People who have lost the left hand below the elbow need an arm that grips, carries and passes for a hand at work and at home. The buyer is a regional limb-fitting service. It lends the arms out, does its own repairs and answers for every day that a wearer goes without. The product is a myoelectric prosthetic arm with a hand: socket, wrist, five powered digits and cosmetic glove, controlled by two forearm muscles.

The wearer has one other hand. With it alone he must be able to set the wrist, take the hand off and change the battery, without tools. A grip must stay closed without draining the battery, and a knock on the thumb must not send the arm in for repair. Sweat, dust and spilt drinks are normal; immersion is not. Whatever touches the skin must be washable.

The maker is a small precision workshop that also fits sockets. It has no hobs for very fine gear teeth, and no two sockets are alike.

| Need | Target or limit |
|---|---|
| Arms a year | 100 |
| Reference limb | 53 × 60 mm near the elbow; 140 mm from just above the elbow to its end |
| Length, socket to middle fingertip | at most 550 mm |
| Width across the four finger knuckles, without glove | at most 80 mm |
| Mass with battery and glove | at most 1,050 g |
| Battery | 7.4 V |
| Full stroke of any digit, unloaded, charged battery | at most 1.4 s |
| Pinch, thumb against index and middle finger | 11 N |
| Static load on a handle in four bent fingers, arm hanging | 90 kg |
| Wrist bend, held where it is set | at least 35° each way |
| Wrist rotation | steps of at most 25° |
| Exchange of one finger at the fitting service | at most 30 min |

---

**Two loads that have little to do with each other**

The hand has to pinch with 11 N and carry 90 kg, which is 883 N. No motor that fits a finger lifts 883 N, but the brief only asks for that load to be held. So I size the motors for the pinch and the structure for the handle, with something between them that can't be driven backwards.

A handle in four bent fingers puts 221 N on each. It bears about 16 mm from the knuckle axis, so each knuckle holds 221 N × 16 mm = 3.5 N m. For the pinch, index and middle finger share the force. The thumb takes all of it at 73.5 mm from its knuckle: 0.81 N m.

**Where the motors go**

Motors in the palm with cables to the fingers would make slim fingers, but every finger exchange would mean opening the palm and setting cable tension. I put each motor inside its finger's first segment. A finger is then a unit held by one M3 screw and one plug. A 10 mm gearmotor 40 mm long fits the 50 mm from knuckle to middle joint. The little finger has 42 mm and gets a 32 mm motor, held to half the torque.

A spur drive would need a strong brake to hold a grip. A worm needs a small one at most. With module 0.6 and a pitch diameter of 7 mm its lead angle is 4.9°, which holds as long as friction stays above about 0.08. The price is efficiency. A 64:1 gearhead and 25 wheel teeth make 1600:1. At 1 A the motor gives 3 mN m, and 3 mN m × 1600 × 0.21 is about 1 N m; I count on 0.98 peak and 0.5 steady.

The wheel is fixed in the finger's base, and the worm walks round it with the finger. At 3.5 N m the pitch radius of 7.5 mm carries 467 N. One tooth, 1.25 mm thick at the root and 4.5 mm wide, bends with 6 × 467 × 0.62 / (4.5 × 1.25²) ≈ 250 MPa. The wheel is therefore aluminium bronze CuAl10, in the drawn nickel-iron grade that yields at 400 MPa or more, against a case-hardened 16MnCr5 worm. We have no hob this small, so the gaps are milled on an indexer. A flanged bronze bush at each end of the worm keeps the mesh forces off the gearhead.

**Bending the fingertip without a second motor**

The part beyond the middle joint is about 43 mm long, too short for another motor and its gears. A cord anchored at the knuckle winds on a drum as the finger bends, and pulls the middle joint. The effective radii are 4.75 and 4.35 mm, so it turns 1.09 times as far as the knuckle; a spring straightens it. With 5.5 N at the pad of a straight finger, the motor works against 87.5 + 1.09 × 37.5 = 128 mm, or 0.71 N m. The cord pulls with 5.5 × 37.5 / 4.35 = 47 N.

**A thumb that gives way**

The thumb bends with the same drive as a long finger, and a sixth motor swings it 95° between the side of the index finger and the palm. A locked worm would pass every knock to its teeth. So the rotation wheel sits on a 15° cone, pressed by a disc spring with 660 N. Cone and washer together slip at about 1.5 N m with a friction of 0.1. That is above the drive's 0.98, and the wearer can also push the thumb round by hand.

**Turning, bending and removing the hand**

A screwed coupling would loosen as the wearer turns his hand. Instead twelve 4 mm balls in the hand's hub run in a groove of the forearm's ring. They share 883 N at 45°: 883 / 12 × √2 = 104 N each. Six sprung balls make 18 steps of 20° and hold about 0.6 N m before friction. A release button could be pressed while carrying, so a full turn frees the hand, and pushing it home locks it again.

For bending, a friction joint is hopeless. At 40° towards the palm the carried load stands 100 × sin 40° + 18 × cos 40° = 78 mm off the axis, which makes 69 N m. I use a hardened 2.5 mm bolt, half sunk in one of five notches 20° apart. It is pushed through from one side to free the wrist and from the other to lock it. On a 13.2 mm radius it sees 5.2 kN. When it is free, a sprung piston centres the hand: 65 N on pins 7 mm off the axis gives 0.46 N m before friction, against about 0.31 from the gloved hand.

With the wrist locked at 40°, the carried load bends the teeth between the notches with about 550 MPa. Aluminium 7075-T6 yields at 503, so the notched block is hardened 420 stainless steel, which yields at 1,000 MPa or more. It weighs 49 g instead of 17. The M2.5 screws on both sides of the joint see up to about 550 MPa, and common stainless ones bear only 450, so they are blackened steel of class 10.9 or higher.

Beyond that block, the palm's load path is milled from aluminium 7075-T6. A stainless M3 tie rod leads the pull from the knuckle bar to the wrist plate, so that it doesn't bend the thin chassis. With the pull in its own line, it sees 883 / 5.03 = 176 MPa. With the wrist at 40° towards the palm, the load also bends the palm, and the rod, 19.5 mm from the chassis, pulls with about (568 N × 56 mm + 676 N × 34 mm) / 19.5 mm = 2.8 kN. That is 560 MPa, and it yields at 450.

**A socket that is new every time**

A hand lay-up needs a plaster form for each wearer. I sinter both socket and outer shell in PA12 from the scan. The inner socket has a 2.2 mm wall, lacquered so that it can be washed. Its brim closes in by 6 mm a side above the elbow's bones, and the arm hangs there. Two screws hold it at the brim, and saddles 78 mm further on keep it from tilting. The aluminium wrist ring is bonded into the shell over 24 mm: 883 / (π × 41 × 24) = 0.3 MPa.

The pull-in sock comes out through an opening in the shell, which a silicone plug closes. Its lips reach 0.8 mm over the edge, inside and outside. It is glued up with silicone adhesive from three layers of sheet, which bend to any shell and need no mould.

Finger tubes, links and fairings are sintered too. At 300 long finger tubes a year a mould isn't worth making, and sintering gives the hollow shapes freely. Where pins are pressed in or turn, the holes are drilled to size in a jig. The 1 mm silicone glove is moulded on a half-open mandrel with separate fingers.

**Current across moving joints**

A wire across the knuckle would be bent through 90° at every grip. The motor in each digit has two gold-plated wipers on two bronze tracks instead. At the wrist, a bought five-pole coaxial slip ring rated at 5 A carries power and both muscle signals. All six motors at rated load take 2.6 A. The pack hooks in at one end and snaps in at the other, and a nail groove opens its catch. Under it, a ring of silicone sponge round the contacts keeps spilt drinks from them and out of the shell. Glue wouldn't hold it on the nylon, so it is cut 0.3 mm wider than its groove and pressed in.

**Building and mending**

Each finger is built and run on the bench. Worm and bushes go into the gear housing first, then the motor; wipers are soldered in the open before the tube slides over. To exchange a finger, the service pulls off the glove, takes one screw from the palm fairing, unplugs the lead and undoes the finger's screw.

**Against the brief**

The model that follows doesn't have the changes that I still ask for here. All of them hold up its release, above all those for the 90 kg and the held grip, where a load could fall.

- Volume: not shown. Nothing but the glove needs a mould, but the hours for 100 arms a year, with 7,500 milled tooth gaps, have to be worked out.
- Reference limb: met; the socket is made to its scan, 52.7 × 60.2 mm inside near the elbow and about 140 mm deep.
- Length: met, about 495 mm with straight fingers; that leaves 55 mm for the brakes and the stronger wrist lock.
- Width: met, 69.8 mm over the fairing, of 80 allowed.
- Mass: about 955 g by estimate before the changes; to be weighed with them.
- Battery: met, 7.4 V.
- Stroke: to be tested with the glove's resistance and the drag of the worms' new brakes; met without them by calculation. 21,000 rpm / 1600 is 79°/s, so a finger takes 1.14 s and the thumb's swing, the longest, 1.20 s. The 4.5 V motors run on the full 7.4 V for this, which costs them life.
- Pinch: to be tested. It needs 0.71 to 0.81 N m at the knuckles, which is within the peak but above the steady 0.5. Each millimetre that a brake adds to the thumb costs another 0.01. The motors give it only for the moment of the stall; then the worms hold. A push wholly sideways loads the thumb's swing with up to 11 N × 88.5 mm = 0.97 N m, which its worm and clutch only have to hold.
- 90 kg: missed for now. The wheel teeth hold by calculation if the fingers share the load evenly; how far they do on a rigid handle has to be measured. With the wrist locked at 40° the notched steel teeth have a margin of 1,000 / 550 = 1.8, but I expect the bolt to give way near the rated load, and the tie rod yields below it. The bolt's bed in the housing must become hardened steel, the bolt thicker and the notches' radius larger, or the teeth between them get too thin. The tie rod, the screw that holds it to the wrist plate and the chassis must become thicker, and the ball coupling, the wrist ring's bond and the nylon shell be checked for the 69 N m. All of it has to be worked out for the wheel teeth's margin of 400 / 250 = 1.6, and adds some grams and length. What the brim and the wearer's elbow bear is open: the brim has to be loaded on a form of the limb, and the fitting service asked what it allows its wearers. An arm held out level isn't rated for this load.
- Wrist bend: met, 40° each way in locked steps, where 35° are asked.
- Wrist rotation: met, steps of 20°, at most 25°.
- Finger exchange: to be timed.
- Holding a grip without current: missed at the lowest friction. Greased steel on bronze can come close to the friction of 0.08 that the worms need. Each digit's worm therefore needs a one-way brake that drags only on opening, and the thumb's swing, which can be pushed either way, a light one that drags both ways. They have to be worked out for the lowest friction, in the fingers under the handle's 3.5 N m, and take up length; whether every motor, above all the little finger's, still opens a tight grip against them has to be tested.
- One-handed use: to be tested. To lock the wrist bent, the same hand has to hold it against the piston's spring and push the bolt through the glove.
- Knocks on the thumb: missed, except for its swing short of its ends. There the fixed stop takes the knock, and the clutch can't limit it. A knock that bends the thumb still meets a locked worm. Its bending wheel needs a slip clutch too, set like the swing's, and the stops of both movements must be sprung, so that they hold against the drive but give way to a knock; all of these take room and have to be tested with knocks and with a held pinch.
- Sweat, dust and spilt drinks: to be tested. Only the glove keeps liquid and dust from the hand. The pack presses the seal round its contacts from 1.5 to 1 mm; its play of up to 0.15 mm still leaves 0.35 mm of that. This takes about 11 N more to press the pack in, which has to be tried with one hand, as has the plug in the shell's opening. Neither keeps anything out while the pack or the plug is off, and the shell's 3 mm vent and its brim stay open. The leads' joints inside the shell therefore get a coating, also against sweat from the socket.
- Washing: to be tested with soap, for the inner socket's lacquer and for the electrodes. The socket is washed by wiping, as rinsing water would run through its openings into the shell.

Other weak spots are mine too. The nylon middle joint takes only about 25 to 30 N at one fingertip; it needs metal in both the link's cheeks and the tube's prongs. A rib, and no circuit, guards against a reversed battery; the board must get a transistor that blocks it. The small detent balls run in unhardened bores, which want hardened liners.

design.py (build123d, millimetres) builds the pieces and their assembly, and ends with product, the parts list, where each made piece names the folder of its shop programs. Part 1 of 4:

FILE: design.py
"""Left below-elbow myoelectric prosthesis: socket, passive wrist, hand with six worm drives, and cosmetic glove."""

from collections import namedtuple
from functools import cache
from math import acos, asin, atan, cos, degrees, exp, hypot, log1p, pi, radians, sin, sqrt, tan

from build123d import *


X, Y, Z = Vector(1, 0, 0), Vector(0, 1, 0), Vector(0, 0, 1)
SIDES = (1, -1)
CUT, KEEP = Mode.SUBTRACT, Mode.INTERSECT
ALONG_X = Rot(0, 90, 0)
PITCH = {1.6: 0.35, 2: 0.4, 2.5: 0.45, 3: 0.5, 4: 0.7, 6: 0.5, 38: 1}
SLIP = 0.2  # play of a pin in nylon
PRESS, BOND = 0.02, 0.3  # undersize of a pressed pin's hole, and the play that adhesive fills in sintered nylon
# A hole from `at` along `way`. kind: drill, flat (flat bottom), ream or tap; sink: the countersink's diameter.
Bore = namedtuple("Bore", "at way d depth kind blind sink", defaults=("drill", False, 0))

# Arm frame: x along the forearm from the socket's wrist end, y toward the thumb, z out of the palm
AXIS_HEIGHT = 36
ARM = Pos(0, 0, AXIS_HEIGHT)

# Socket. Rows: x, y from, y to, half depth, fullness, height and spread (degrees) of the elbow ridge, share (0 to 1) of the battery flat
SHELL_WALL = 2
SHELL_ROWS = [(-280, -29, 33.5, 35, 2, 0, 60, 0), (-267, -29, 36, 35.5, 2, 6.5, 60, 0), (-255, -29, 38, 36, 2, 10.5, 54, 0),
              (-236, -29.5, 39.5, 36, 2, 12, 42, 0), (-217, -30, 40, 36, 2, 9.5, 30, 0), (-208, -30, 40, 36, 2, 7, 24, 0),
              (-198, -30, 40, 35.5, 2, 0.5, 20, 0), (-186, -29.5, 40, 35, 2, 0, 20, 0), (-156, -28.5, 38, 33, 2.1, 0, 20, 0.3),
              (-125, -26, 35.5, 30.5, 2.3, 0, 20, 1), (-95, -24, 33, 28, 2.4, 0, 20, 1), (-48, -22.5, 28, 25, 2.4, 0, 20, 1),
              (-24, -22.5, 24.5, 23.5, 2.2, 0, 20, 0.2), (0, -22.5, 22.5, 22.5, 2, 0, 20, 0)]
SHELL_TRIM = [(-260, -36), (-252.5, -23, 12), (-258, -3, 60), (-266.5, 19, 60), (-276, 34, 20), (-276, 60), (-300, 60), (-300, -36)]
SOCKET_WALL = 2.2
SOCKET_ROWS = [(-286, -26.3, 30, 27.5), (-275, -26.3, 28, 26), (-265, -26.3, 30, 29.8), (-255, -26.3, 30.8, 32.3), (-230, -25, 30.8, 30),
               (-195, -20, 30.5, 23.5), (-165, -14, 30, 21), (-152, -9, 29, 18)]
SOCKET_DOME, BRIM_ROUND = 15, 0.9
PULL_IN_Y, PULL_IN_D = 14, 16
SADDLE_X, SADDLE_GAP, SADDLE_PLAY = (-173, -167), (-5, 13), 0.1
SOCKET_TRIM = [(-246, -36), (-249, -22, 20), (-256.5, -2.6, 2), (-274, -0.5, 12), (-281, 15, 16), (-278, 27, 20), (-272, 38), (-300, 38), (-300, -36)]
OPENING_AT, OPENING_SIZE = (-148.3, 16.7), (28.5, 23.5)
PLUG_LIP, PLUG_T, PLUG_PLAY = 0.8, 1, 0.05
VENT_AT, VENT_D = (-208, 32.5), 3
BRIM_X, BRIM_Y, BRIM_Z, BRIM_LEAN, BRIM_BOSS, BRIM_GRIP = -248.5, 27.5, 28.5, 32, 6.3, 9.8
BRIM_SEATS = [Pos(BRIM_X, BRIM_Y, s * BRIM_Z) * Rot(s * (90 - BRIM_LEAN) - 90, 0, 0) for s in SIDES]
ELECTRODE = (27, 18, 9.5)
ELECTRODE_LEAN, ELECTRODE_PLAY, ELECTRODE_WAIST = 5.5, 0.6, 0.7  # it leans with the socket's wall
ELECTRODE_SEATS = [Pos(-190.5, 6.3, s * 18.4) * Rot(90 - s * 90, 0, 0) * Rot(0, ELECTRODE_LEAN, 0) for s in SIDES]
STRAP_Z, STRAP_T, STRAP_W, STUD_X, STUD_D = 6.7, 1.5, 10, 21, 3

# Battery holder, from the middle of its face
HOLDER = Pos(-85.5, 14, 24) * Rot(0, 0, -2.5) * Rot(-20, 0, 0) * Rot(0, 4, 0)
FRAME_L, FRAME_W, FRAME_RIM = 73, 34, 6
BATTERY_X0, BATTERY_X1, BATTERY_W, BATTERY_H = -26, 29, 29, 15
BATTERY_BEVEL, BATTERY_SWING, TOE_L, TOE_TOP, TOE_Y = 2, 10, 1.7, -12, (3, 12)
CATCH_PIVOT, CATCH_W, CATCH_SWING, CATCH_NOSE_W = (-28, -12.5), 24, 11, 8
CATCH_PIN, CATCH_EYE_W, CATCH_STOP_X, CATCH_WING_Z = 1.5, 20, -27.6, (-8, -1.5)
CATCH_SPRING_X, CATCH_SPRING_Z = (-34, -27.5), -4
BLADE_X, BLADE_Y, BLADE_W, BLADE_T, BLADE_FLOOR = 23, 6, 5, 0.4, -16.5
BLADE_TAIL, BLADE_FOOT, BLADE_ARM, BLADE_TIP, BLADE_R = 4, 8, 22, 1.5, 0.8
SEAL_X, SEAL_Y, SEAL_W, SEAL_T = (-13.5, 25.9), 12, 1.5, 1
BLADE_RISE, BLADE_CROWN, BLADE_FREE = 3.4, 25, 7  # degrees: the arm under the pack, its tip, and how much further it is bent

# Quick disconnect
RING_D, RING_L, RING_THREAD, RETAINER_L, COLLAR_D = 41, 24, 38, 4.5, 39
RING_THREAD_L, RELIEF = RETAINER_L + 1, (-1.3, 0.3)
COUPLING_D, COUPLING_X, COUPLING_FLOOR, CASTLES, KEY_R = 36, -21, -18, 6, 16.5
HUB_D, HUB_BORE, HUB_SEAT_D, HUB_FLANGE_D, HUB_FLANGE_X, HUB_FACE, DRUM_PILOT = 31, 25.4, 26.5, 35.4, 1.5, 5.5, 1
BALL_D, BALL_X, BALLS, BALL_SLANT, BALL_DROP, BALL_LIP = 4, -9.5, 12, 22, 1.13, 3.4
SEAT_D, PUSH_IN = 1.7, 0.3  # the lock balls' seats in the release ring, and how far the hand moves in to let them climb out
SEAT_DEPTH = (BALL_D - sqrt(BALL_D**2 - SEAT_D**2)) / 2
BALL_R, BALL_CLIMB = (HUB_BORE + BALL_D) / 2 - SEAT_DEPTH, SEAT_DEPTH / cos(radians(BALL_SLANT))
SLEEVE_D, SLEEVE_X, SLEEVE_FLOOR, SLEEVE_BORE_R = 22, COUPLING_FLOOR + PUSH_IN + 0.05, -8.5, 10
SLEEVE_EAR_W, SLEEVE_EAR_R, SLEEVE_EAR_X, SLEEVE_TRAVEL = 3, 15, 3.5, 1.2
DETENTS, PLUNGERS, DETENT_R, DETENT_BALL, DETENT_HOLE, DETENT_SEAT, DETENT_LIP = 18, 6, 9, 3, 2, -9.3, 2.7
DETENT_X = COUPLING_FLOOR + (DETENT_BALL**2 - DETENT_HOLE**2) ** 0.5 / 2
TRIP_ANGLE, TRIP_PIN, TRIP_PIN_R, TRIP_LUG_W = 180 / BALLS, 1.5, 13.45, 1.65
FREE_TURN = 360 - TRIP_ANGLE
DRAG_T, DRAG_BAND, DRAG_TAB_W, DRAG_TAB_R, DRAG_GAP = 0.8, (14.4, 15.95), 1.6, 11.2, 5
DRAG_RANGE = 180 - degrees(asin((DRAG_TAB_W + TRIP_PIN) / 2 / TRIP_PIN_R))
WINDOW_L, WINDOW_R, WINDOW_DEPTH = 8, 12.5, 3
COAX_D, COAX_NECK_D, COAX_HEAD_D, COAX_REAR, COAX_FACE, COAX_FRONT, COAX_KEY, COAX_KEY_R = 10, 8, 18, -27, -15.8, -7, 2, 5.5
E_CLIP_GROOVE, E_CLIP_D, E_CLIP_T = 6, 12, 0.7  # DIN 6799
POWER_SOCKET, SIGNAL_SOCKETS = (0, 3.3), [(-3.4 * s, -3) for s in SIDES]

# Flexion wrist
FLEX_X, FLEX_RANGE, FLEX_STEP = 19, 40, 20
DRUM_D, DRUM_FLAT, DRUM_FLOOR, DRUM_POCKET = 48, 21.5, 8, 39
BLOCK_W, BLOCK_R, QUADRANT_R, BLOCK_SLOT = 17, 10.5, 13.2, 6
STUB_D, STUB_Y, STUB_L, STUB_SCREW_Y, STUB_SCREW_Z = 5, 3.5, 20, 11, 18
DRUM_SCREWS = [(s * y, z) for y, z in ((5.5, 14.4), (13.7, -7)) for s in SIDES]
CENTRING_Z, PISTON_SKIRT, PISTON_SEAT, PISTON_CROWN, PRONG_W, GUIDE_END = 7, -2.5, 4.5, 5.5, 5.7, 13
LOCK_R, LOCK_ANGLE, LOCK_D, LOCK_TRAVEL, QUADRANT_W, LOCK_DETENT_Y, LOCK_STOP_Y = QUADRANT_R, 75, 2.5, 4.5, 4, 14, -14.5
BUTTON_D, BUTTON_L, BUTTON_SEAT, BUTTON_Y, BUTTON_DISH = 7, 3.2, 2.4, 17, (12, 20)
LOCK_NOTCHES = [(FLEX_X - u, -v) for u, v in (polar(LOCK_R, LOCK_ANGLE + angle) for angle in range(-FLEX_RANGE, FLEX_RANGE + 1, FLEX_STEP))]
LOCK_X, LOCK_Z = LOCK_NOTCHES[len(LOCK_NOTCHES) // 2]

# Palm. Rows: x, y from, y to, z from, z to, corner radius; a straight band runs from the wrist plate to a crease at the first
PLATE_X, PLATFORM_X, PALM_X = 33.5, 37, 41.5
PALM_ROWS = [(45.5, -24, 28, -22, 22, 21), (52, -25, 26.8, -21.9, 19.9, 19.2), (62, -28, 26, -21.5, 17, 16.5), (76, -33.5, 26, -20.5, 12, 12.5),
             (88, -38, 27.5, -19.6, 8.7, 9), (98, -38.5, 31.3, -19.3, 8.4, 8), (124, -38.5, 31.3, -18.3, 8.4, 8)]
FAIRING_WALL, FAIRING_SPLIT, PLATFORM_EDGE, COLLAR_END, WEB_TOP = 1.5, -2.5, 4, 50.5, 5
FAIRING_SCREW, FAIRING_SEAT, POST_TOP = (63.5, -1), 15.6, 12.5
BACK_SCREWS = [(55, 0), (77, -12)]
SWITCH = Pos(48.5, -14.5, 18.2) * Rot(30, 0, 0) * Rot(0, 8, 0)
SWITCH_TRAVEL = 2.4
BLOCK_SCREWS = [(a * 5.7, b * 7.3) for a in SIDES for b in SIDES]
CHASSIS_SCREWS, PLATFORM_SCREW = [(12, -14.2), (-12, -14.2)], (19.5, -11)
TIE_AT, TIE_L = (-19, 3.3), 45
TIE_END = PALM_X + TIE_L
WIRE_WAY, WIRE_WAY_D, GROMMET_D = (0, 5), 5, 4
CHASSIS_BACK, CHASSIS_FACE, FOOT_X, FOOT_Y, HEAD_X, HEAD_TOP = -17.5, -15, 48, 15.2, (88.5, 92.5), 7
BAR_FEET = [(99.5, 13.5), (94.3, -20.5)]
BOARD_Z, BOARD_T, BOARD_SCREW = -13.5, 1, (84.3, -26.5)
BOARD_OUTLINE = [(60.3, -21.5), (87.7, -31), (87.7, 21), (60.3, 20)]
SOCKETS = {"power": ("J1", 64, -11.6), "switch": ("J2", 71, -18.5), "index": ("J3", 84, -5.5), "middle": ("J4", 84, -12), "ring": ("J5", 84, -18.5),
           "little": ("J6", 77.5, -22.5), "thumb": ("J7", 77.5, -15.5), "rotator": ("J8", 71, -6.8), "electrodes": ("J9", 64.3, -18.1)}

# Digits, from the knuckle axis: x along the straight digit, z toward its gripping side
Finger = namedtuple("Finger", "x y length bend")
LONG, SHORT, OPEN, CURLED = 50, 42, 19, 65
FINGERS = {"index": Finger(118.5, 22, LONG, OPEN), "middle": Finger(120.5, 5, LONG, OPEN),
           "ring": Finger(117, -12, LONG, CURLED), "little": Finger(113, -29, SHORT, CURLED)}
KNUCKLE_Z, KNUCKLE_RANGE, KNUCKLE_ROD = 2, 90, 3
BASE_W, BASE_TOP, BASE_BOTTOM, BASE_ROUND, BASE_NOSE, BASE_SEAM = 15, 6, -4, 4.5, 5.4, -16
BASE_GAP, BASE_ROOF, BASE_CORNER, KEY_X, FACET_X, FACET_END, CORD_NOTCH_W = 12, 3.4, 3, -4.2, -5.5, 4.4, 7
MOUNT_X, MOUNT_SCREW_X, MOUNT_SEAT, TONGUE_W, TONGUE_TOP, TONGUE_X = -25.5, -21, 4.2, 8, 1.5, -24.2
MODULE, TEETH, WHEEL_W, WHEEL_R, WORM_PITCH_D, PRESSURE_ANGLE, BACKLASH = 0.6, 25, 4.5, 8.2, 7, 25, 0.07
ADDENDUM, TIP_PLAY, THREAD_T = 0.5, 0.12, 0.85  # stub teeth; the steel thread is thinner than the bronze tooth
SECTOR_GAPS, WHEEL_GROOVES = range(-8, 2), (-2.7, 3.4)
LEAD, LEAD_ANGLE = pi * MODULE, degrees(atan(MODULE / WORM_PITCH_D))
MOTOR_Z = -(MODULE * TEETH + WORM_PITCH_D) / 2
WORM_X, WORM_THREAD_X, WORM_CHAMFER, WORM_HUB_D, GRUB_X, GRUB_ANGLE = (-5.65, 3.3), -3.2, 0.5, 5.2, -4.3, 120
WORM_BUSH_D, WORM_BUSH_L, WORM_BUSH_FLANGE, WORM_BUSH_T = 4, 1.7, 6, 0.5
MOTOR_D, MOTOR_FACE, MOTOR_GAP, SHAFT_D, SHAFT_FLAT = 10, 5.6, 4.4, 2, 0.8
MOTOR_PEG_D, MOTOR_PEG_Z = 1.2, MOTOR_Z - 3.9
GEAR_W, GEAR_GAP, GEAR_TAIL, GEAR_ROOM, GEAR_DECK, GEAR_END = 11.8, 8.8, -7.9, (-6.2, 3.8), -7.4, 12.4
EAR_TOP, EAR_GAP, HEEL_X = -3.3, 6.4, -7.5
TUBE_SCREW_X, TUBE_SCREW_Y, CLAMP_SEAT, CLAMP_TOP, CLAMP_X, CLAMP_BLEND = 10.3, 4.55, -2.4, -1.4, (7, 13.2), 3.5
CAP_W, THUMB_CAP_W, CAP_R, CAP_RIM, CAP_END = 14, 16.9, 18, -6.5, 6.2
CAP_PIPS, CAP_PIP_D = [(-2.6, -8.7), (1.4, -8.7)], 2
TUBE_D, TUBE_BORE = 12, 10.3
TENDON_D, TENDON_DRUM_R, DRUM_LANE, TENDON_DRUM_W, TENDON_EYE = 0.7, 4.4, (0.4, 1.15), 2.05, (-4.6, -2.6)
TRACK_R, TRACK_T, TRACK_W, TRACK_Y, TRACK_ARC = 5.25, 0.5, 0.7, 3.75, (-140, 20)
WIPER_T, WIPER_Z, WIPER_END, LEAD_Y, LEAD_Z, TERMINAL_L = 0.3, -5.35, 20, 2.1, -5.85, 2.6
WIPER_Y, WIPER_TIP_Y, WIPER_BLOCK_X = (1.5, 2.6), (TRACK_Y - TRACK_W / 2, TRACK_Y + TRACK_W / 2), (9.5, 17)
WIPER_OUTLINE = [(6.1, WIPER_TIP_Y[0]), (7.7, WIPER_Y[0]), *[(WIPER_END, y) for y in WIPER_Y], (7.9, WIPER_Y[1]), (6.5, WIPER_TIP_Y[1]),
                 *[(-1.2, y) for y in WIPER_TIP_Y[::-1]]]

# Middle joint and fingertip, from the middle axis. Rows: x, half width, z from, z to
JOINT_Z, JOINT_ROD, JOINT_R, LINK_W, LINK_END, SPIGOT_W = -9, 2.5, 6.5, 14.6, 8.3, 6.4
NOSE_W, NOSE_X, HINGE_PLAY, LINK_PIN_L = 9.6, -3.4, 0.3, 14
PULLEY_R, PULLEY_W, STRAND_Y = 4, 4.2, 0.9
COUPLING_RATIO = round((TENDON_DRUM_R + TENDON_D / 2) / (PULLEY_R + TENDON_D / 2), 2)
ROLLER_AT, ROLLER_D, ROLLER_RIM_D, ROLLER_BORE, ROLLER_W, TENDON_PIN = (-10, 5.8), 2.5, 3, 1.3, 4.6, (4.5, 1)
SPRING_PIN, SPRING_SLOT, SMALL_PIN, CROSS_PIN = (4, -3.4), 3.9, 1, 2
TIP_SCREWS, TIP_SEAT, TIP_PILOT = [(11.5, 1.2), (16, 1.3)], -4.3, 1.35
ANCHOR_PIN, TIP_SPIGOT = (26, -1.5), [(LINK_END, -6, 2.9), (28, -3.2, 2.9)]
LINK_ROWS = [(-7, LINK_W / 2 - 0.1, -8.3, 5, 4, 1), (1, LINK_W / 2, -8.3, 5, 4.6, 1.5), (5, LINK_W / 2 - 0.2, -8, 5, 5.2, 2.5), (LINK_END, 6, -7.4, 4.7, 5.5, 5)]  # then two radii
TIP_ROWS = [(LINK_END, 5.9, -7.3, 4.6), (15.5, 5.6, -6.6, 4.5), (23.5, 5.4, -5.2, 5), (30, 5.3, -4.5, 6.8)]
TIP_STEP = [(30, -5), (25.5, 8), (31, 8), (31, -5)]
TIP_END_ROWS = [(25, 4.5, -3.6, 4.6), (30, 4.6, -2.3, 6.2), (36.5, 4.5, 0.6, 9.4), (43.5, 4.2, 4, 12.5)]
TIP_PAD = [(32.5, 9.9), (44.5, 4), (44.5, 15), (32.5, 15)]
THUMB_TIP_ROWS = [(1.5, 5.8, -7.4, 4.9), (9.5, 5.7, -4.8, 5.2), (17.5, 5.5, -1.2, 6.4), (23, 5.2, 0.9, 7.4), (26.5, 4.2, 1.7, 7.2), (28.5, 1.5, 3.1, 5.3)]
THUMB_PINS, THUMB_NOSE, THUMB_FORK_W, THUMB_SLIT_X, THUMB_FLAT_X = [(0.1, -2.6), (-1.3, 2.2)], 2.5, 15.2, (11, 12), 28

# Thumb rotator, from the point of its axis next to the thumb's knuckle
ROTATOR_X, ROTATOR_Y, ROTATOR_Z, ROTATOR_DIP, ROTATOR_RANGE = 69.5, 14, 5, 8, 95
ROTATOR = Pos(ROTATOR_X, ROTATOR_Y, ROTATOR_Z) * Rot(0, ROTATOR_DIP, 0)
THUMB_OFFSET, THUMB_BEND, THUMB_RANGE = 15, 62.5, (10, 93)
THUMB_KNUCKLE = Plane((0, THUMB_OFFSET, 0), x_dir=Y, z_dir=X).location
HORN_PIN = (-2, 7.2)
THUMB_ROOF = 3.67  # ends the thumb's closing beyond the side of the index finger
THUMB_STOP = (-7, -4.9, 2.3)  # tip of the set screw that ends the thumb's opening
ROTATOR_WHEEL_X, ROTATOR_PHASE, UPRIGHT_T = -23, 10, 2.7
CONE_R, CONE_ANGLE, CONE_L, CLUTCH_THREAD, CLUTCH_WASHER_T, CLUTCH_NUT = 5, 15, 3.4, 6, 0.4, (8, 1.5)
DISC_D, DISC_BORE, DISC_T, DISC_H = 12.5, 6.2, 0.7, 0.78  # DIN 2093 A 12.5, pressed from 1 high to 660 N
ROTATOR_DRIVE = ROTATOR * Pos(ROTATOR_WHEEL_X, 0, 0) * Rot(0, 0, -90)
ROTATOR_WORM = (ROTATOR_DRIVE * Pos(0, 0, MOTOR_Z)).position
TRANSFER_Y, TRANSFER_R, TRANSFER_MOTOR, FOLDED_MOTOR_L = (-9, -4.6), 5.5, (8.6, -6), 24
SPIGOT_D, SPIGOT_X, SPIGOT_SCREW_X, BUSH_SEAT_X = 5, (-32, -13.5), -15.5, -29
SPIGOT_SQUARE, BUSH_D = 4, 7
CARRIER_W, CARRIER_BACK, CARRIER_SEAT, CARRIER_EAR, THUMB_SEAT = 10, -11.5, -8, (13.5, 16.5), -6.5
THUMB_SCREWS, CLIP_AT, CLIP_RISE, CLIP_ANGLE = (2.8, 8.8), (-6.5, -6.7), 1.2, -35
STOP_D, STOP_X, PIVOT_BEARING_D, PIVOT_BEARING_X = 3, (14, 24), 7, (14.3, 17.3)
STOP_DROP = (CARRIER_W + STOP_D) / 2 + 0.04
STOP_AT = (STOP_DROP * tan(radians(ROTATOR_RANGE / 2)), -STOP_DROP)  # the back of the carrier's ear meets it at both ends of the range
COVER_Z, COVER_HOLE_D, COVER_BEVEL = (8.6, 10.6), 4.2, 0.5
COVER_OUTLINE = [(-12.6, -1.8, 3), (-2, CARRIER_SEAT), (12, CARRIER_SEAT), (12, THUMB_SEAT), (5.4, THUMB_SEAT, 2.1), (2.6, 15.6, 3), (-12, 13.2, 4)]
COVER_HOLES = [(-6.8, 9.5), (-0.9, 10.7), (-5.9, 2.3), (-0.3, 3.8), (0.2, -2.6)]

GLOVE_ROLL = 35
GLOVE, GLOVE_LIE = Pos(-71.5, -82.5, 29.1) * Rot(0, 0, -12.7) * Rot(0, -9.4, 0), Rot(180 - GLOVE_ROLL, 0, 0)
GLOVE_WALL = 1
# Rows: x, middle y and z, half width, half height, twist
GLOVE_ROWS = [(-24, -1, 1, 38, 24, GLOVE_ROLL), (0, -0.5, 0, 34.8, 25, GLOVE_ROLL), (30, 0.5, 0, 31, 25.3, 28), (50, 1.5, 0.5, 30.5, 24.5, 18), (70, -1, -0.5, 33, 22.5, 6),
              (92, -4, -3.5, 38, 18.5, -2), (112, -4.5, -4, 41, 17.5, -2), (124, -6, -3, 41.2, 15.5, -1), (134, -7, 0, 38, 11, 1), (143, -6, 2.5, 25, 4, 3)]
# Stalls are moulded on the half-open hand, a little fanned out: y at the knuckle, spread and bend (degrees); the thumb's rotation and bend
GLOVE_FINGERS, GLOVE_THUMB = [(23, 2, 28), (3, 0, 26), (-17, -2, 23), (-36.5, -2, 19.5)], (77, 52)
# Along a first segment (share of its length, z, half width, half height), and from the middle joint on (x, z, half width, half height)
STALL_ROOT, STALL_TIP = [(-0.15, -5, 8, 9), (0.2, -7.5, 9.4, 11.5), (0.55, -8.7, 8.7, 10.2), (0.95, -9.6, 8.8, 9.5)], [(12, -1, 8.1, 8.2), (26, 0.8, 7.4, 7.5), (39, 6, 6.3, 6.3)]
THUMB_STALL = [(-20, -4, 10, 11), (2, -6, 11.5, 13), (25, -9.8, 10.2, 10.2), (50, -10, 10, 9.8), (68, -7.3, 9, 9), (84, -4.5, 7, 7)]


# Features

def polar(r, angle):
    return r * cos(radians(angle)), r * sin(radians(angle))


def spot(frame, *point):
    """A point of a frame."""
    return (frame * Pos(Vector(*point))).position


def heading(frame, *way):
    """A direction of a frame."""
    return spot(frame, *way) - frame.position


def outline(corners):
    """A sketch through corners (u, v), or (u, v, radius) where they are rounded."""
    points, bends = [Vector(c[0], c[1]) for c in corners], []
    for k, (p, corner) in enumerate(zip(points, corners)):
        if len(corner) == 2:
            bends.append([p])
            continue
        back, on = (points[k - 1] - p).normalized(), (points[(k + 1) % len(points)] - p).normalized()
        half, r = acos(back.dot(on)) / 2, corner[2]
        bends.append([p + back * (r / tan(half)), p + (back + on).normalized() * (r / sin(half) - r), p + on * (r / tan(half))])
    edges = []
    for bend, following in zip(bends, bends[1:] + bends[:1]):
        if len(bend) == 3:
            edges.append(Edge.make_three_point_arc(*bend))
        if (following[0] - bend[-1]).length > 1e-6:
            edges.append(Edge.make_line(bend[-1], following[0]))
    return Face(Wire(edges))


def oblong(u0, u1, v0, v1, r=0):
    return [(u, v, r) if r else (u, v) for u, v in ((u0, v0), (u1, v0), (u1, v1), (u0, v1))]


def about(width, middle=0):
    return middle - width / 2, middle + width / 2


def pad(axis, span, corners, mode=Mode.ADD):
    """Extrudes a sketch over a span of an axis; its corners are (y, z) along x, (x, z) along y, (x, y) along z."""
    plane, way = {"x": (Plane.YZ, X), "y": (Plane.XZ, Y), "z": (Plane.XY, Z)}[axis]
    extrude(Pos(way * min(span)) * (plane * outline(corners)), amount=max(span) - min(span), dir=way, mode=mode)


def boss(at, way, d, length, mode=Mode.ADD):
    extrude(Face(Wire.make_circle(d / 2, Plane(Vector(at), z_dir=way))), amount=length, dir=way, mode=mode)


def spin(corners, mode=Mode.ADD):
    """Revolves a sketch of (radius, z) about z."""
    revolve(Plane.XZ * outline(corners), Axis.Z, mode=mode)


def pilot(hole):
    """Diameter and full depth of the drill that makes or starts a hole."""
    if hole.kind == "tap":
        return hole.d - PITCH[hole.d], hole.depth + 1.6 * PITCH[hole.d] * hole.blind
    if hole.kind == "ream":
        return round((hole.d - 0.15) * 20) / 20, hole.depth + 0.6 * hole.blind
    return hole.d, hole.depth


def drill(holes):
    for hole in holes:
        mouth, (d, depth) = Plane(Vector(hole.at), z_dir=hole.way), pilot(hole)
        boss(hole.at, hole.way, hole.d, hole.depth, CUT)
        if hole.blind and hole.kind != "flat":
            boss(hole.at, hole.way, d, depth, CUT)
            add(Solid.make_cone(d / 2, 0, d / 2 * tan(radians(20)), mouth.offset(depth)), mode=CUT)
        if hole.sink:
            add(Solid.make_cone(hole.sink / 2, 0, hole.sink / 2, mouth), mode=CUT)


def pin_hole(at, d, width):
    """A hole across the middle plane at (x, z)."""
    return Bore((at[0], -width / 2, at[1]), Y, d, width)


def even(rows, count):
    """Rows at even steps, on curves that pass through the given ones without overshooting them."""
    steps = [hypot(b[0] - a[0], max(abs(v - u) for u, v in zip(a[1:4], b[1:4]))) for a, b in zip(rows, rows[1:])]
    rates = [[(v - u) / h for u, v in zip(a, b)] for a, b, h in zip(rows, rows[1:], steps)]
    slopes = [rates[0], *([2 * p * q / (p + q) if p * q > 0 else 0 for p, q in zip(a, b)] for a, b in zip(rates, rates[1:])), rates[-1]]
    out = []
    for i in range(count):
        s, k = i * sum(steps) / (count - 1), 0
        while k < len(steps) - 1 and s > steps[k]:
            s, k = s - steps[k], k + 1
        t, h = s / steps[k], steps[k]
        out.append([(1 + 2 * t) * (1 - t) ** 2 * a + t * (1 - t) ** 2 * h * p + t * t * (3 - 2 * t) * b + t * t * (t - 1) * h * q
                    for a, b, p, q in zip(rows[k], rows[k + 1], slopes[k], slopes[k + 1])])
    return out


def oval_points(x, y0, y1, z0, z1, fullness=2, count=16):
    """Points round a section across x, from its lowest one; fullness 2 is an ellipse."""
    points = []
    for k in range(count):
        c, s = polar(1, 360 * k / count - 90)
        r = (abs(c) ** fullness + abs(s) ** fullness) ** (-1 / fullness)
        points.append(Vector(x, (y0 + y1 + (y1 - y0) * r * c) / 2, (z0 + z1 + (z1 - z0) * r * s) / 2))
    return points


def hoop(points):
    return Wire([Edge.make_spline(points, periodic=True, parameters=list(range(len(points) + 1)))])


# Skins

def shell_skin(wall=0):
    sections, face = [], Plane(HOLDER)
    for x, y0, y1, half, fullness, ridge, spread, flat in even(SHELL_ROWS, 44):
        points = oval_points(x, y0 + wall, y1 - wall, wall - half, half - wall, fullness, 36)
        for k, p in enumerate(points):
            p += Y * ridge * exp(-((((10 * k + 90) % 360 - 180) / spread) ** 2))
            proud = (p - face.origin).dot(face.z_dir) + 1.2 + wall
            points[k] = p - Vector(0, face.z_dir.Y, face.z_dir.Z) * flat * log1p(exp(proud))
        sections.append(hoop(points))
    return Solid.make_loft(sections)


def socket_skin(wall=0):
    rows = [(x, y0 + wall, y1 - wall, half - wall) for x, y0, y1, half in SOCKET_ROWS]
    x, y0, y1, half = rows[-1]
    for angle in (20, 40, 60, 80):
        c, s = polar(1, angle)
        rows.append((x + (SOCKET_DOME - wall) * s, *about((y1 - y0) * c * 0.97, (y0 + y1) / 2 + 4 * s), half * c * 0.97))
    return Solid.make_loft([hoop(oval_points(x, y0, y1, -half, half)) for x, y0, y1, half in even(rows, 32)])


def palm_skin(wall=0):
    sections = [Plane.YZ.offset(x) * outline(oblong(y0 + wall, y1 - wall, z0 + wall, z1 - wall, r - wall)) for x, y0, y1, z0, z1, r in even(PALM_ROWS, 16)]
    return Solid.make_loft([section.outer_wire() for section in sections]).fuse(Solid.extrude(sections[0], X * (PLATFORM_X - PALM_ROWS[0][0])))


def tip_skin(rows):
    return Solid.make_loft([hoop(oval_points(x, -half, half, z0, z1, 2.3)) for x, half, z0, z1 in even(rows, 24)])


def glove_digits():
    """Rows along each stall: a point of its middle line, half width and half height; and the way of its knuckle axis."""
    digits = []
    for f, (y, spread, bend) in zip(FINGERS.values(), GLOVE_FINGERS):
        tube = Pos(f.x, y, KNUCKLE_Z) * Rot(0, 0, spread) * Rot(0, -bend, 0)
        link = tube * Pos(f.length, 0, JOINT_Z) * Rot(0, -COUPLING_RATIO * bend, 0)
        rows = [*[(*spot(tube, share * f.length, 0, z), *size) for share, z, *size in STALL_ROOT], *[(*spot(link, x, 0, z), *size) for x, z, *size in STALL_TIP]]
        digits.append((rows, heading(tube, Y)))
    tube = ROTATOR * Rot(GLOVE_THUMB[0], 0, 0) * THUMB_KNUCKLE * Rot(0, -GLOVE_THUMB[1], 0)
    return [*digits, ([(*spot(tube, x, 0, z), *size) for x, z, *size in THUMB_STALL], heading(tube, Y))]


def glove_digit(rows, across, wall):
    rows, sections = even(rows, 20), []
    path = [Vector(*row[:3]) for row in rows]
    for k, (*_, wide, high) in enumerate(rows):
        way = (path[min(k + 1, len(path) - 1)] - path[max(k - 1, 0)]).normalized()
        sections.append((path[k], way, wide - wall, high - wall))
    end, way, wide, high = sections[-1]
    sections += [(end + way * wide * s, way, wide * c, high * c) for c, s in (polar(1, angle) for angle in (30, 55, 78))]
    return Solid.make_loft([Plane(at, x_dir=way, z_dir=way.cross(across)) * hoop(oval_points(0, -wide, wide, -high, high, 2, 12))
                            for at, way, wide, high in sections])


@cache
def glove_skin(wall=0):
    """The glove's outside, or with a wall the mandrel that it is moulded on."""
    rows = [(x - wall * (k == 0 or k >= len(GLOVE_ROWS) - 2), y, z, wide - wall, high - wall, twist) for k, (x, y, z, wide, high, twist) in enumerate(GLOVE_ROWS)]
    hand = Solid.make_loft([Pos(x, y, z) * Rot(twist, 0, 0) * hoop(oval_points(0, -wide, wide, -high, high, 2.4)) for x, y, z, wide, high, twist in even(rows, 30)])
    for digit in glove_digits():
        hand = hand.fuse(glove_digit(*digit, wall))
    return GLOVE_LIE * hand


# Forearm

def make_outer_shell():
    outside = shell_skin()
    # Two saddles seat the socket's far end, 78 from the brim screws: 18 N m presses them with 230 N. The leads pass between them
    with BuildPart() as saddles:
        pad("x", SADDLE_X, oblong(*about(100), *about(100)))
        add(shell_skin(SHELL_WALL / 2), mode=KEEP)
        add(socket_skin(-SADDLE_PLAY), mode=CUT)
        pad("x", SADDLE_X, oblong(*SADDLE_GAP, *about(100)), CUT)
    with BuildPart() as shell:
        add(outside)
        add(shell_skin(SHELL_WALL).split(Plane.YZ.offset(-RING_L - 2), Keep.BOTTOM), mode=CUT)
        add(saddles.part)
        boss((0, 0, 0), -X, RING_D + BOND, RING_L, CUT)
        boss((0, 0, 0), -X, RING_D - 4, RING_L + 3, CUT)
        pad("z", about(100), SHELL_TRIM, CUT)
        with BuildSketch(Plane.XY.offset(10)):
            with Locations(OPENING_AT):
                Ellipse(OPENING_SIZE[0] / 2, OPENING_SIZE[1] / 2, rotation=8)
        extrude(amount=40, mode=CUT)
        boss((VENT_AT[0], VENT_AT[1] - 6, 17), Y + Z, VENT_D, 16, CUT)
        extrude(HOLDER * Pos(0, 0, 5) * outline(oblong(*about(FRAME_L + BOND), *about(FRAME_W + BOND), 1.5)), amount=20, dir=heading(HOLDER, -Z), mode=CUT)
        for seat in BRIM_SEATS:
            way = heading(seat, -Z)
            boss(seat.position, way, 12, BRIM_BOSS)
            boss(seat.position, -way, 12.5, 4, CUT)
            boss(seat.position, way, 6.2, BRIM_GRIP, CUT)
    return shell.part


def make_opening_plug():
    # Three layers of silicone sheet, drawn as they bend to the shell; the middle one fills the opening
    a, b = OPENING_SIZE[0] / 2, OPENING_SIZE[1] / 2
    with BuildPart() as edge:  # room for the shell's wall
        with BuildSketch(Plane.XY.offset(10)):
            with Locations(OPENING_AT):
                Ellipse(a + 4, b + 4, rotation=8)
                Ellipse(a - PLUG_PLAY, b - PLUG_PLAY, rotation=8, mode=CUT)
        extrude(amount=40)
        add(shell_skin(-PLUG_PLAY), mode=KEEP)
        add(shell_skin(SHELL_WALL + PLUG_PLAY), mode=CUT)
    with BuildPart() as plug:
        with BuildSketch(Plane.XY.offset(10)):
            with Locations(OPENING_AT):
                Ellipse(a + PLUG_LIP, b + PLUG_LIP, rotation=8)
        extrude(amount=40)
        add(shell_skin(-PLUG_T), mode=KEEP)
        add(shell_skin(SHELL_WALL + PLUG_T), mode=CUT)
        add(edge.part, mode=CUT)
    return plug.part


def strap_outline():
    """A frame round the electrode, with an arm at each end."""
    x, y, end, arm = ELECTRODE[0] / 2 + 2, ELECTRODE[1] / 2 + 2, STUD_X + 4, STRAP_W / 2
    half = [(x, -y, 3), (x, -arm, 2), (end, -arm, 4), (end, arm, 4), (x, arm, 2), (x, y, 3)]
    return [(s * u, s * v, r) for s in SIDES for u, v, r in half]


def make_inner_socket():
    # Its brim closes in above the elbow's bones, 6 a side over the epicondyles and 3 over the olecranon, and the arm hangs on them
    length, width, height = ELECTRODE
    with BuildPart() as stud:
        spin([(0, 1), (3.5, 1), (3.5, STRAP_Z), (STUD_D / 2, STRAP_Z), (STUD_D / 2, STRAP_Z + STRAP_T), (STUD_D / 2 + 0.7, STRAP_Z + STRAP_T),
              (STUD_D / 2 + 0.7, STRAP_Z + STRAP_T + 0.6), (STUD_D / 2 - 0.2, STRAP_Z + STRAP_T + 1.4), (0, STRAP_Z + STRAP_T + 1.4)])
    with BuildPart() as socket:
        add(socket_skin())
        add([seat * Pos(s * STUD_X, 0, 0) * stud.part for seat in ELECTRODE_SEATS for s in SIDES])
        add(socket_skin(SOCKET_WALL), mode=CUT)
        pad("z", about(100), SOCKET_TRIM, CUT)
        fillet([edge for skin in socket.faces().sort_by(SortBy.AREA)[-2:] for edge in skin.edges() if edge.bounding_box().max.X < SOCKET_TRIM[0][0] + 6], BRIM_ROUND)
        boss((SOCKET_ROWS[-1][0], PULL_IN_Y, 0), X, PULL_IN_D, SOCKET_DOME + 1, CUT)  # lets the air and the pull-in sock out
        for seat in ELECTRODE_SEATS:
            extrude(seat * outline(oblong(*about(length + 2 * ELECTRODE_PLAY), *about(width + 2 * ELECTRODE_PLAY), 3.5)), amount=height, both=True, mode=CUT)
        for seat in BRIM_SEATS:
            inside, way = spot(seat, 0, 0, -BRIM_GRIP), heading(seat, Z)
            boss(inside, way, 12, BRIM_GRIP - BRIM_BOSS)
            boss(inside, -way, 9.6, 4, CUT)
            drill([Bore(inside, way, 4.5, BRIM_GRIP, sink=9.1)])  # the head lies flush, off the skin
    return socket.part


def electrode_waist():
    return oblong(*about(ELECTRODE[0] - 2 * ELECTRODE_WAIST), *about(ELECTRODE[1] - 2 * ELECTRODE_WAIST), 3 - ELECTRODE_WAIST)


def make_electrode_strap():
    # Buttoned on two studs, it hangs the electrode in its window with all contacts 2.5 proud. The stump pushes it back, and it follows the skin
    with BuildPart() as strap:
        pad("z", (0, STRAP_T), strap_outline())
        pad("z", (0, STRAP_T), electrode_waist(), CUT)
        for s in SIDES:
            boss((s * STUD_X, 0, 0), Z, STUD_D, STRAP_T, CUT)
    return strap.part


BRIM_NUT = [(0, -6), (2.7, -6), (3, -5.7), (3, 0), (5.5, 0), (5.5, 0.8), (4, 1.8), (0, 1.8)]
BRIM_NUT_HOLES = [Bore((0, 0, -6), Z, 4, 5.2, "tap", True)]


def turned(profile, holes=()):
    with BuildPart() as piece:
        spin(profile)
        drill(holes)
    return piece.part


def make_brim_nut():
    return turned(BRIM_NUT, BRIM_NUT_HOLES)


def make_electrode():
    length, width, height = ELECTRODE
    with BuildPart() as electrode:
        pad("z", (0.5, STRAP_Z), oblong(*about(length), *about(width), 3))
        fillet(electrode.edges().group_by(Axis.Z)[0], 1.5)
        pad("z", (STRAP_Z, STRAP_Z + STRAP_T), electrode_waist())
        pad("z", (STRAP_Z + STRAP_T, height), oblong(*about(length), *about(width), 3))
        for x in (-9, 0, 9):
            pad("z", (0, 0.5), oblong(*about(4.5, x), *about(12), 1))
    return electrode.part


BATTERY_FRAME_HOLES = [Bore((CATCH_PIVOT[0], s * FRAME_W / 2, CATCH_PIVOT[1]), Y * -s, CATCH_PIN - PRESS, (FRAME_W - CATCH_EYE_W) / 2) for s in SIDES]


def make_battery_seal():
    # Silicone sponge 1.5 thick, drawn as the pack presses it: at about 60 kPa that takes 11 N, of which the catch holds 5.
    # Its strips are cut 1.8 wide and squeezed into the groove of 1.5, which holds them without glue
    (x0, x1), top = SEAL_X, -BATTERY_H
    with BuildPart() as seal:
        pad("z", (top - SEAL_T, top), oblong(x0, x1, *about(2 * SEAL_Y)))
        pad("z", (top - SEAL_T, top), oblong(x0 + SEAL_W, x1 - SEAL_W, *about(2 * (SEAL_Y - SEAL_W))), CUT)
    return seal.part


def make_battery_frame():
    wall = BATTERY_X0 - 0.2
    with BuildPart() as frame:
        pad("z", (-FRAME_RIM, 0), oblong(*about(FRAME_L), *about(FRAME_W), 1.5))
        fillet(frame.edges().group_by(Axis.Z)[-1], 0.8)
        pad("z", (BLADE_FLOOR - 1.5, -FRAME_RIM), oblong(-35, BATTERY_X1 + TOE_L + 1.8, *about(BATTERY_W + 3.4), 1.5))
        pad("z", (-BATTERY_H, 0), oblong(wall, BATTERY_X1 + 0.2, *about(BATTERY_W + 0.4), 0.8), CUT)
        pad("z", (-BATTERY_H, 0), oblong(-32, BATTERY_X0, *about(CATCH_EYE_W + 0.5)), CUT)
        # The catch's wings stand against two posts, which keep it upright when the pack is out
        pad("y", about(CATCH_W + 0.5), [(-32, 0), (-32, CATCH_WING_Z[0] - 0.8), (CATCH_STOP_X, CATCH_WING_Z[0] - 0.8), (CATCH_STOP_X, CATCH_WING_Z[1] - 0.4),
                                       (wall, CATCH_WING_Z[1] - 0.4), (wall, 0)], CUT)
        for s in SIDES:
            pad("z", (BLADE_FLOOR, -BATTERY_H), oblong(BLADE_X - BLADE_FOOT - BLADE_ARM - 4, BLADE_X + 1.5, *about(BLADE_W + 0.4, s * BLADE_Y)), CUT)
            pad("z", (BLADE_FLOOR - 2, BLADE_FLOOR), oblong(BLADE_X, BLADE_X + 1.5, *about(BLADE_W + 0.4, s * BLADE_Y)), CUT)
            pad("z", (-BATTERY_H, TOE_TOP + 0.15), oblong(BATTERY_X1, BATTERY_X1 + TOE_L + 0.4, s * (TOE_Y[0] - 0.4), s * (TOE_Y[1] + 0.4)), CUT)
        boss((CATCH_SPRING_X[0], 0, CATCH_SPRING_Z), X, 3.5, 3, CUT)
        pad("z", (-BATTERY_H, -6), oblong(BATTERY_X1 - 1.8, BATTERY_X1 + 0.2, *about(2)))  # keys the pack one way round
        add(make_battery_seal(), mode=CUT)  # the seal's groove
        drill(BATTERY_FRAME_HOLES)
    return frame.part


def make_battery():
    # Two toes hook under the frame's far wall; the pack then swings down, and its bevelled end tips the catch back
    near, far, bottom = BATTERY_X0, BATTERY_X1, -BATTERY_H
    with BuildPart() as pack:
        pad("z", (bottom, 0), oblong(near, far, *about(BATTERY_W), 0.8))
        chamfer(pack.edges().group_by(Axis.Z)[-1], 0.4)
        pad("y", about(BATTERY_W), [(near, -3), (near, bottom), (near + BATTERY_BEVEL, bottom)], CUT)
        pad("z", (-2, 0), oblong(near, near + 2, *about(CATCH_NOSE_W + 0.6)), CUT)
        pad("z", (-1, 0), oblong(far - 8, far - 4.5, *about(5), 1.5), CUT)  # nail grip
        pad("z", (bottom, -5.5), oblong(far - 2.2, far, *about(2.6)), CUT)
        for s in SIDES:
            pad("y", [s * y for y in TOE_Y], [(far, bottom), (far + TOE_L, TOE_TOP - 1.3), (far + TOE_L, TOE_TOP, 0.4), (far, TOE_TOP)])
    return pack.part


def make_battery_catch():
    (x, z), front = CATCH_PIVOT, BATTERY_X0
    with BuildPart() as catch:
        pad("y", about(CATCH_W), [(x - 1.8, z - 1.8, 1.6), (x + 1.7, z - 1.8, 1.6), (front - 0.2, -2), (front - 0.2, 0), (x - 1.6, 0)])
        for s in SIDES:
            pad("y", (s * CATCH_EYE_W / 2, s * CATCH_W), [(x - 2, z - 2), (front, z - 2), (front, CATCH_WING_Z[1]), (CATCH_STOP_X, CATCH_WING_Z[1]),
                                                         (CATCH_STOP_X, CATCH_WING_Z[0]), (x - 2, CATCH_WING_Z[0])], CUT)
        pad("y", about(CATCH_NOSE_W), [(front - 0.2, -1.95), (front + 1.5, -1.95), (front + 1.5, -1.3), (front + 0.4, 0), (front - 0.2, 0)])
        pad("y", about(CATCH_W - 4), oblong(x - 0.4, x + 0.6, -0.7, 0), CUT)  # nail groove
        boss((x, -CATCH_W / 2, z), Y, CATCH_PIN + 0.25, CATCH_W, CUT)
        # The spring's seat is open below, so that the catch goes in over it
        pad("x", (x - 2, CATCH_SPRING_X[1]), oblong(*about(3.6), z - 5, CATCH_SPRING_Z + 1.8, 1.8), CUT)
    return catch.part


def make_battery_blade():
    # Drawn as the pack presses it. Free, its crown stands 2.9 above the bay's floor: it presses with 2.4 N, and lifts the freed pack 4 at the catch
    r = BLADE_R + BLADE_T / 2
    knee, crown = [r * tan(radians(angle / 2)) for angle in (BLADE_RISE, BLADE_CROWN)]
    heel = Vector(-BLADE_FOOT - knee, BLADE_T / 2)
    top = heel + polar(knee + BLADE_ARM + crown, 180 - BLADE_RISE)
    with BuildPart() as blade:
        with BuildSketch(Plane.XZ):
            with BuildLine():
                FilletPolyline((r, -BLADE_R - BLADE_TAIL), (r, heel.Y), heel, top, top + polar(crown + BLADE_TIP, 180 - BLADE_RISE + BLADE_CROWN), radius=r)
            trace(line_width=BLADE_T)
        extrude(amount=BLADE_W / 2, both=True)
    return blade.part


def make_glove():
    # The stalls curl the way the fingers bend, stand 2 apart and are 75 deep (the little finger's 60), so each finger moves alone.
    # Two walls of 1 pass in the 2.4 between the middle links
    outside, mandrel = glove_skin(), glove_skin(GLOVE_WALL)
    with BuildPart() as glove:
        add(outside)
        add(mandrel, mode=CUT)
    return glove.part


# Quick disconnect: turned pieces, whose z is the arm's x.
# The release ring holds the hub's balls out in the coupling's race, and the balls lock the ring: each lies in a seat of it. A pull W on the hand
# presses them in with 1.4 W, so the seats hold 9.5 W N mm against the 1.8 W of the balls' greased drag, at any load; it takes a friction of 0.5 to match them.
# As the hand turns, the ring's lug takes the drag ring round to the trip pin. The last click of a full turn, either way, needs 1.5 N m more: it cams the balls
# out of their seats, which draws the hand in against the detent springs, and turns the ring's pockets under them. The centring spring pushes the hand out
# by 1.2, and the sleeve's ears drop into the ring and keep it open. Pushing the hand home lifts them again, and two springs turn the ring shut.

RING_GROOVES = (-19, -12)  # keys for the bonding resin
LAMINATION_RING = [(14, -RING_L), (RING_D / 2 - 0.5, -RING_L), (RING_D / 2, 0.5 - RING_L),
                   *[p for z in RING_GROOVES for p in ((RING_D / 2, z), (RING_D / 2 - 0.8, z), (RING_D / 2 - 0.8, z + 3), (RING_D / 2, z + 3))],
                   (RING_D / 2, 0), (RING_THREAD / 2, 0), (RING_THREAD / 2, -RING_THREAD_L), (RING_THREAD / 2 + 0.2, -RING_THREAD_L),
                   (RING_THREAD / 2 + 0.2, -RING_THREAD_L - 2), (COUPLING_D / 2, -RING_THREAD_L - 2), (COUPLING_D / 2, COUPLING_X), (14, COUPLING_X)]
LAMINATION_RING_HOLES = [Bore((KEY_R, 0, -RING_L), Z, 2 - PRESS, RING_L + COUPLING_X, "ream")]


def make_lamination_ring():
    return turned(LAMINATION_RING, LAMINATION_RING_HOLES)


RACE_R = BALL_R + SEAT_DEPTH + BALL_D / 2 + 0.1
RACE_HALF = BALL_R + SEAT_DEPTH + BALL_D / 2 * 2**0.5 + 0.04  # the race's 45 degree flanks meet at this radius
COUPLING_R, COUPLING_BORE_R = COUPLING_D / 2 - 0.02, HUB_D / 2 + 0.04
RACE = [(r, BALL_X - SEAT_DEPTH + s * (RACE_HALF - r)) for s in SIDES for r in (COUPLING_BORE_R, RACE_R)[::s]]
DRAG_GROOVE = oblong(COUPLING_BORE_R, DRAG_BAND[1] + 0.15, COUPLING_FLOOR + DRAG_T + 0.1, COUPLING_FLOOR)
COUPLING_RING = [(COAX_NECK_D / 2, COUPLING_X), (COUPLING_R - 0.6, COUPLING_X), (COUPLING_R, COUPLING_X + 0.6), (COUPLING_R, -RETAINER_L),
                 (COUPLING_BORE_R + 0.5, -RETAINER_L), (COUPLING_BORE_R, -RETAINER_L - 0.5), *RACE, *DRAG_GROOVE, (COAX_NECK_D / 2, COUPLING_FLOOR)]
COUPLING_RING_HOLES = [Bore((*polar(DETENT_R, 90 + 360 * k / DETENTS), COUPLING_X), Z, DETENT_HOLE, COUPLING_FLOOR - COUPLING_X) for k in range(DETENTS)]
TRIP_PIN_HOLE = Bore((TRIP_PIN_R, 0, COUPLING_X), Z, TRIP_PIN + 0.05, COUPLING_FLOOR - COUPLING_X)

def make_coupling_ring():
    with BuildPart() as ring:
        spin(COUPLING_RING)
        with BuildSketch(Plane.XY.offset(COUPLING_X)):
            with PolarLocations(KEY_R + 1.5, CASTLES):
                SlotOverall(6, 2.1)
        extrude(amount=2.2, mode=CUT)
        pad("z", (COUPLING_X, COUPLING_FLOOR), oblong(0, COAX_KEY_R + 0.3, *about(COAX_KEY + 0.1), 0.8), CUT)  # keyway for the coaxial plug
        drill([*COUPLING_RING_HOLES, TRIP_PIN_HOLE])
    return ring.part


def make_drag_ring():
    # It is sprung into the coupling's groove, and turns freely there
    with BuildPart() as ring:
        spin(oblong(*DRAG_BAND, 0, DRAG_T))
        pad("z", (0, DRAG_T), oblong(0, DRAG_BAND[1], *about(DRAG_GAP)), CUT)
        pad("z", (0, DRAG_T), oblong(-sum(DRAG_BAND) / 2, -DRAG_TAB_R, *about(DRAG_TAB_W)))
    return ring.part


RELIEF_R, COLLAR_BORE_R = RING_THREAD / 2 - 0.7, HUB_FLANGE_D / 2 + 0.2
RETAINING_RING = [(HUB_D / 2 + 0.2, -RETAINER_L), (RING_THREAD / 2, -RETAINER_L), (RING_THREAD / 2, RELIEF[0]), (RELIEF_R, RELIEF[0]), (RELIEF_R, RELIEF[1]),
                  (COLLAR_D / 2, RELIEF[1]), (COLLAR_D / 2, HUB_FACE - PUSH_IN - 0.1), (COLLAR_BORE_R, HUB_FACE - PUSH_IN - 0.1), (COLLAR_BORE_R, HUB_FLANGE_X - PUSH_IN),
                  (HUB_D / 2 + 1.4, HUB_FLANGE_X - PUSH_IN), (HUB_D / 2 + 0.2, HUB_FLANGE_X - 2.2)]
RETAINING_RING_HOLES = [Bore((*polar(COLLAR_D / 2, s * 60), 3.2), Vector(*polar(-1, s * 60)), 2, COLLAR_D / 2 - COLLAR_BORE_R + 0.1) for s in SIDES]


def make_retaining_ring():
    # A pin spanner tightens its collar; the cone in its mouth leads the hand's balls in
    return turned(RETAINING_RING, RETAINING_RING_HOLES)


HUB_REAR = COUPLING_FLOOR + DRAG_T + PUSH_IN + 0.35
WRIST_HUB = [(HUB_BORE / 2, HUB_REAR), (HUB_D / 2 - 0.6, HUB_REAR), (HUB_D / 2, HUB_REAR + 0.6), (HUB_D / 2, HUB_FLANGE_X), (HUB_FLANGE_D / 2, HUB_FLANGE_X),
             (HUB_FLANGE_D / 2, HUB_FACE), (HUB_SEAT_D / 2 + 0.3, HUB_FACE), (HUB_SEAT_D / 2, HUB_FACE - 0.3), (HUB_SEAT_D / 2, HUB_FLANGE_X), (HUB_BORE / 2, HUB_FLANGE_X)]
BALL_WAYS = [Vector(*polar(1, 360 * k / BALLS)) for k in range(BALLS)]
BALLS_AT = [way * BALL_R + Z * BALL_X for way in BALL_WAYS]
# The ball holes are drilled from inside, past the rear rim. Their step keeps the ball in when the hand is off
BALL_AXES = [(way + Z * tan(radians(BALL_SLANT))).normalized() for way in BALL_WAYS]
BALL_HOLES = [hole for at, axis in zip(BALLS_AT, BALL_AXES)
              for hole in (Bore(at - axis * BALL_D, axis, BALL_LIP, BALL_D + 2), Bore(at - axis * BALL_D, axis, BALL_D + 0.1, BALL_D + 1.3, "flat", True))]
WRIST_HUB_HOLES = [Bore((-z, y, HUB_FACE), -Z, 2.5, 5, "tap", True) for y, z in DRUM_SCREWS]
KEYWAY_FLOOR, WINDOW_X = SLEEVE_EAR_X - SLEEVE_TRAVEL, (HUB_FACE - WINDOW_DEPTH, HUB_FACE)


def make_wrist_hub():
    with BuildPart() as hub:
        spin(WRIST_HUB)
        pad("z", (KEYWAY_FLOOR, HUB_FACE), oblong(*about(2 * SLEEVE_EAR_R + 2), *about(SLEEVE_EAR_W + 0.06), 0.8), CUT)
        pad("z", WINDOW_X, oblong(*about(WINDOW_L), *about(2 * WINDOW_R + WINDOW_DEPTH)), CUT)
        for s in SIDES:  # corners relieved for the springs' ends
            pad("z", WINDOW_X, oblong(*about(1.7, s * (WINDOW_L - 1.7) / 2), *about(2 * WINDOW_R + WINDOW_DEPTH + 1.6), 0.8), CUT)
        drill([*BALL_HOLES, *WRIST_HUB_HOLES])
    return hub.part


PILOT_END, NOTCH_FLOOR, RELEASE_R, RELEASE_COLLAR_R = HUB_FACE + DRUM_PILOT, KEYWAY_FLOOR - 0.1, HUB_BORE / 2 - 0.02, HUB_SEAT_D / 2 - 0.1
RELEASE_SHOULDER, TRIP_LUG_R = HUB_FLANGE_X + 0.05, TRIP_PIN_R - TRIP_PIN / 2 - 0.2
RELEASE_RING = [(SLEEVE_D / 2, SLEEVE_X), (TRIP_LUG_R, SLEEVE_X), (TRIP_LUG_R, HUB_REAR + 0.2), (RELEASE_R, HUB_REAR + 0.8), (RELEASE_R, RELEASE_SHOULDER), (RELEASE_COLLAR_R, RELEASE_SHOULDER),
                (RELEASE_COLLAR_R, PILOT_END - 0.35), (RELEASE_COLLAR_R - 0.3, PILOT_END - 0.05), (SLEEVE_D / 2, PILOT_END - 0.05)]
POCKET_X = BALL_X - BALL_DROP * BALL_AXES[0].Z
RELEASE_RING_HOLES = [Bore((*polar(RELEASE_R, angle), POCKET_X), Vector(*polar(-1, angle)), 2, 1.9, sink=BALL_D + 0.3) for angle in (TRIP_ANGLE * (2 * k + 1) for k in range(BALLS))]
BALL_SEATS = [Bore(way * RELEASE_R + Z * BALL_X, -way, SEAT_D, 1.9) for way in BALL_WAYS]


def make_release_ring():
    with BuildPart() as ring:
        spin(RELEASE_RING)
        with BuildSketch(Plane.XY.offset(HUB_REAR)):  # all but the trip lug
            Circle(HUB_D / 2)
            Rectangle(HUB_D, TRIP_LUG_W, align=(Align.MIN, Align.CENTER), mode=CUT)
        extrude(amount=COUPLING_FLOOR - HUB_REAR, mode=CUT)
        pad("z", (WINDOW_X[0], PILOT_END), oblong(*about(WINDOW_L), *about(HUB_D)), CUT)
        pad("z", (SLEEVE_EAR_X - 0.35, PILOT_END), oblong(*about(HUB_D), *about(2 * SLEEVE_EAR_W)), CUT)
        with BuildSketch(Plane.XY.offset(PILOT_END)):  # notches in which the ears keep it open
            for s in SIDES:
                Rectangle(HUB_D, SLEEVE_EAR_W + 0.5, rotation=s * TRIP_ANGLE)
        extrude(amount=NOTCH_FLOOR - PILOT_END, mode=CUT)
        drill([*RELEASE_RING_HOLES, *BALL_SEATS])
    return ring.part


SLEEVE_R = SLEEVE_D / 2 - 0.03
LOCK_SLEEVE = [(COAX_D / 2, COAX_FACE), (E_CLIP_D / 2 + 0.6, COAX_FACE), (E_CLIP_D / 2 + 0.6, SLEEVE_X), (SLEEVE_R - 0.2, SLEEVE_X), (SLEEVE_R, SLEEVE_X + 0.5),
               (SLEEVE_R, SLEEVE_EAR_X), (SLEEVE_EAR_R, SLEEVE_EAR_X), (SLEEVE_EAR_R, HUB_FACE), (SLEEVE_BORE_R + 0.3, HUB_FACE), (SLEEVE_BORE_R, HUB_FACE - 0.3),
               (SLEEVE_BORE_R, SLEEVE_FLOOR + 0.8), (SLEEVE_BORE_R - 0.8, SLEEVE_FLOOR), (COAX_D / 2, SLEEVE_FLOOR)]
PLUNGERS_AT = [polar(DETENT_R, 90 + 360 * k / PLUNGERS) for k in range(PLUNGERS)]
LOCK_SLEEVE_HOLES = [Bore((*at, SLEEVE_X), Z, DETENT_BALL + 0.1, DETENT_SEAT - SLEEVE_X, "flat", True) for at in PLUNGERS_AT]


def stake(holes, mouth_d):
    """Punches three lugs into the mouth of each hole, so that its ball stays in when the hand is off."""
    for hole in holes:
        wall, mouth = hole.d / 2 + 0.05, Plane(Vector(hole.at), z_dir=hole.way)
        lug = Plane.XZ * outline([(mouth_d / 2, 0.08), (wall, 0.08), (wall, 0.55)])
        for angle in (10, 130, 250):
            revolve(mouth * (Rot(0, 0, angle) * lug), Axis(mouth.origin, hole.way), 40)
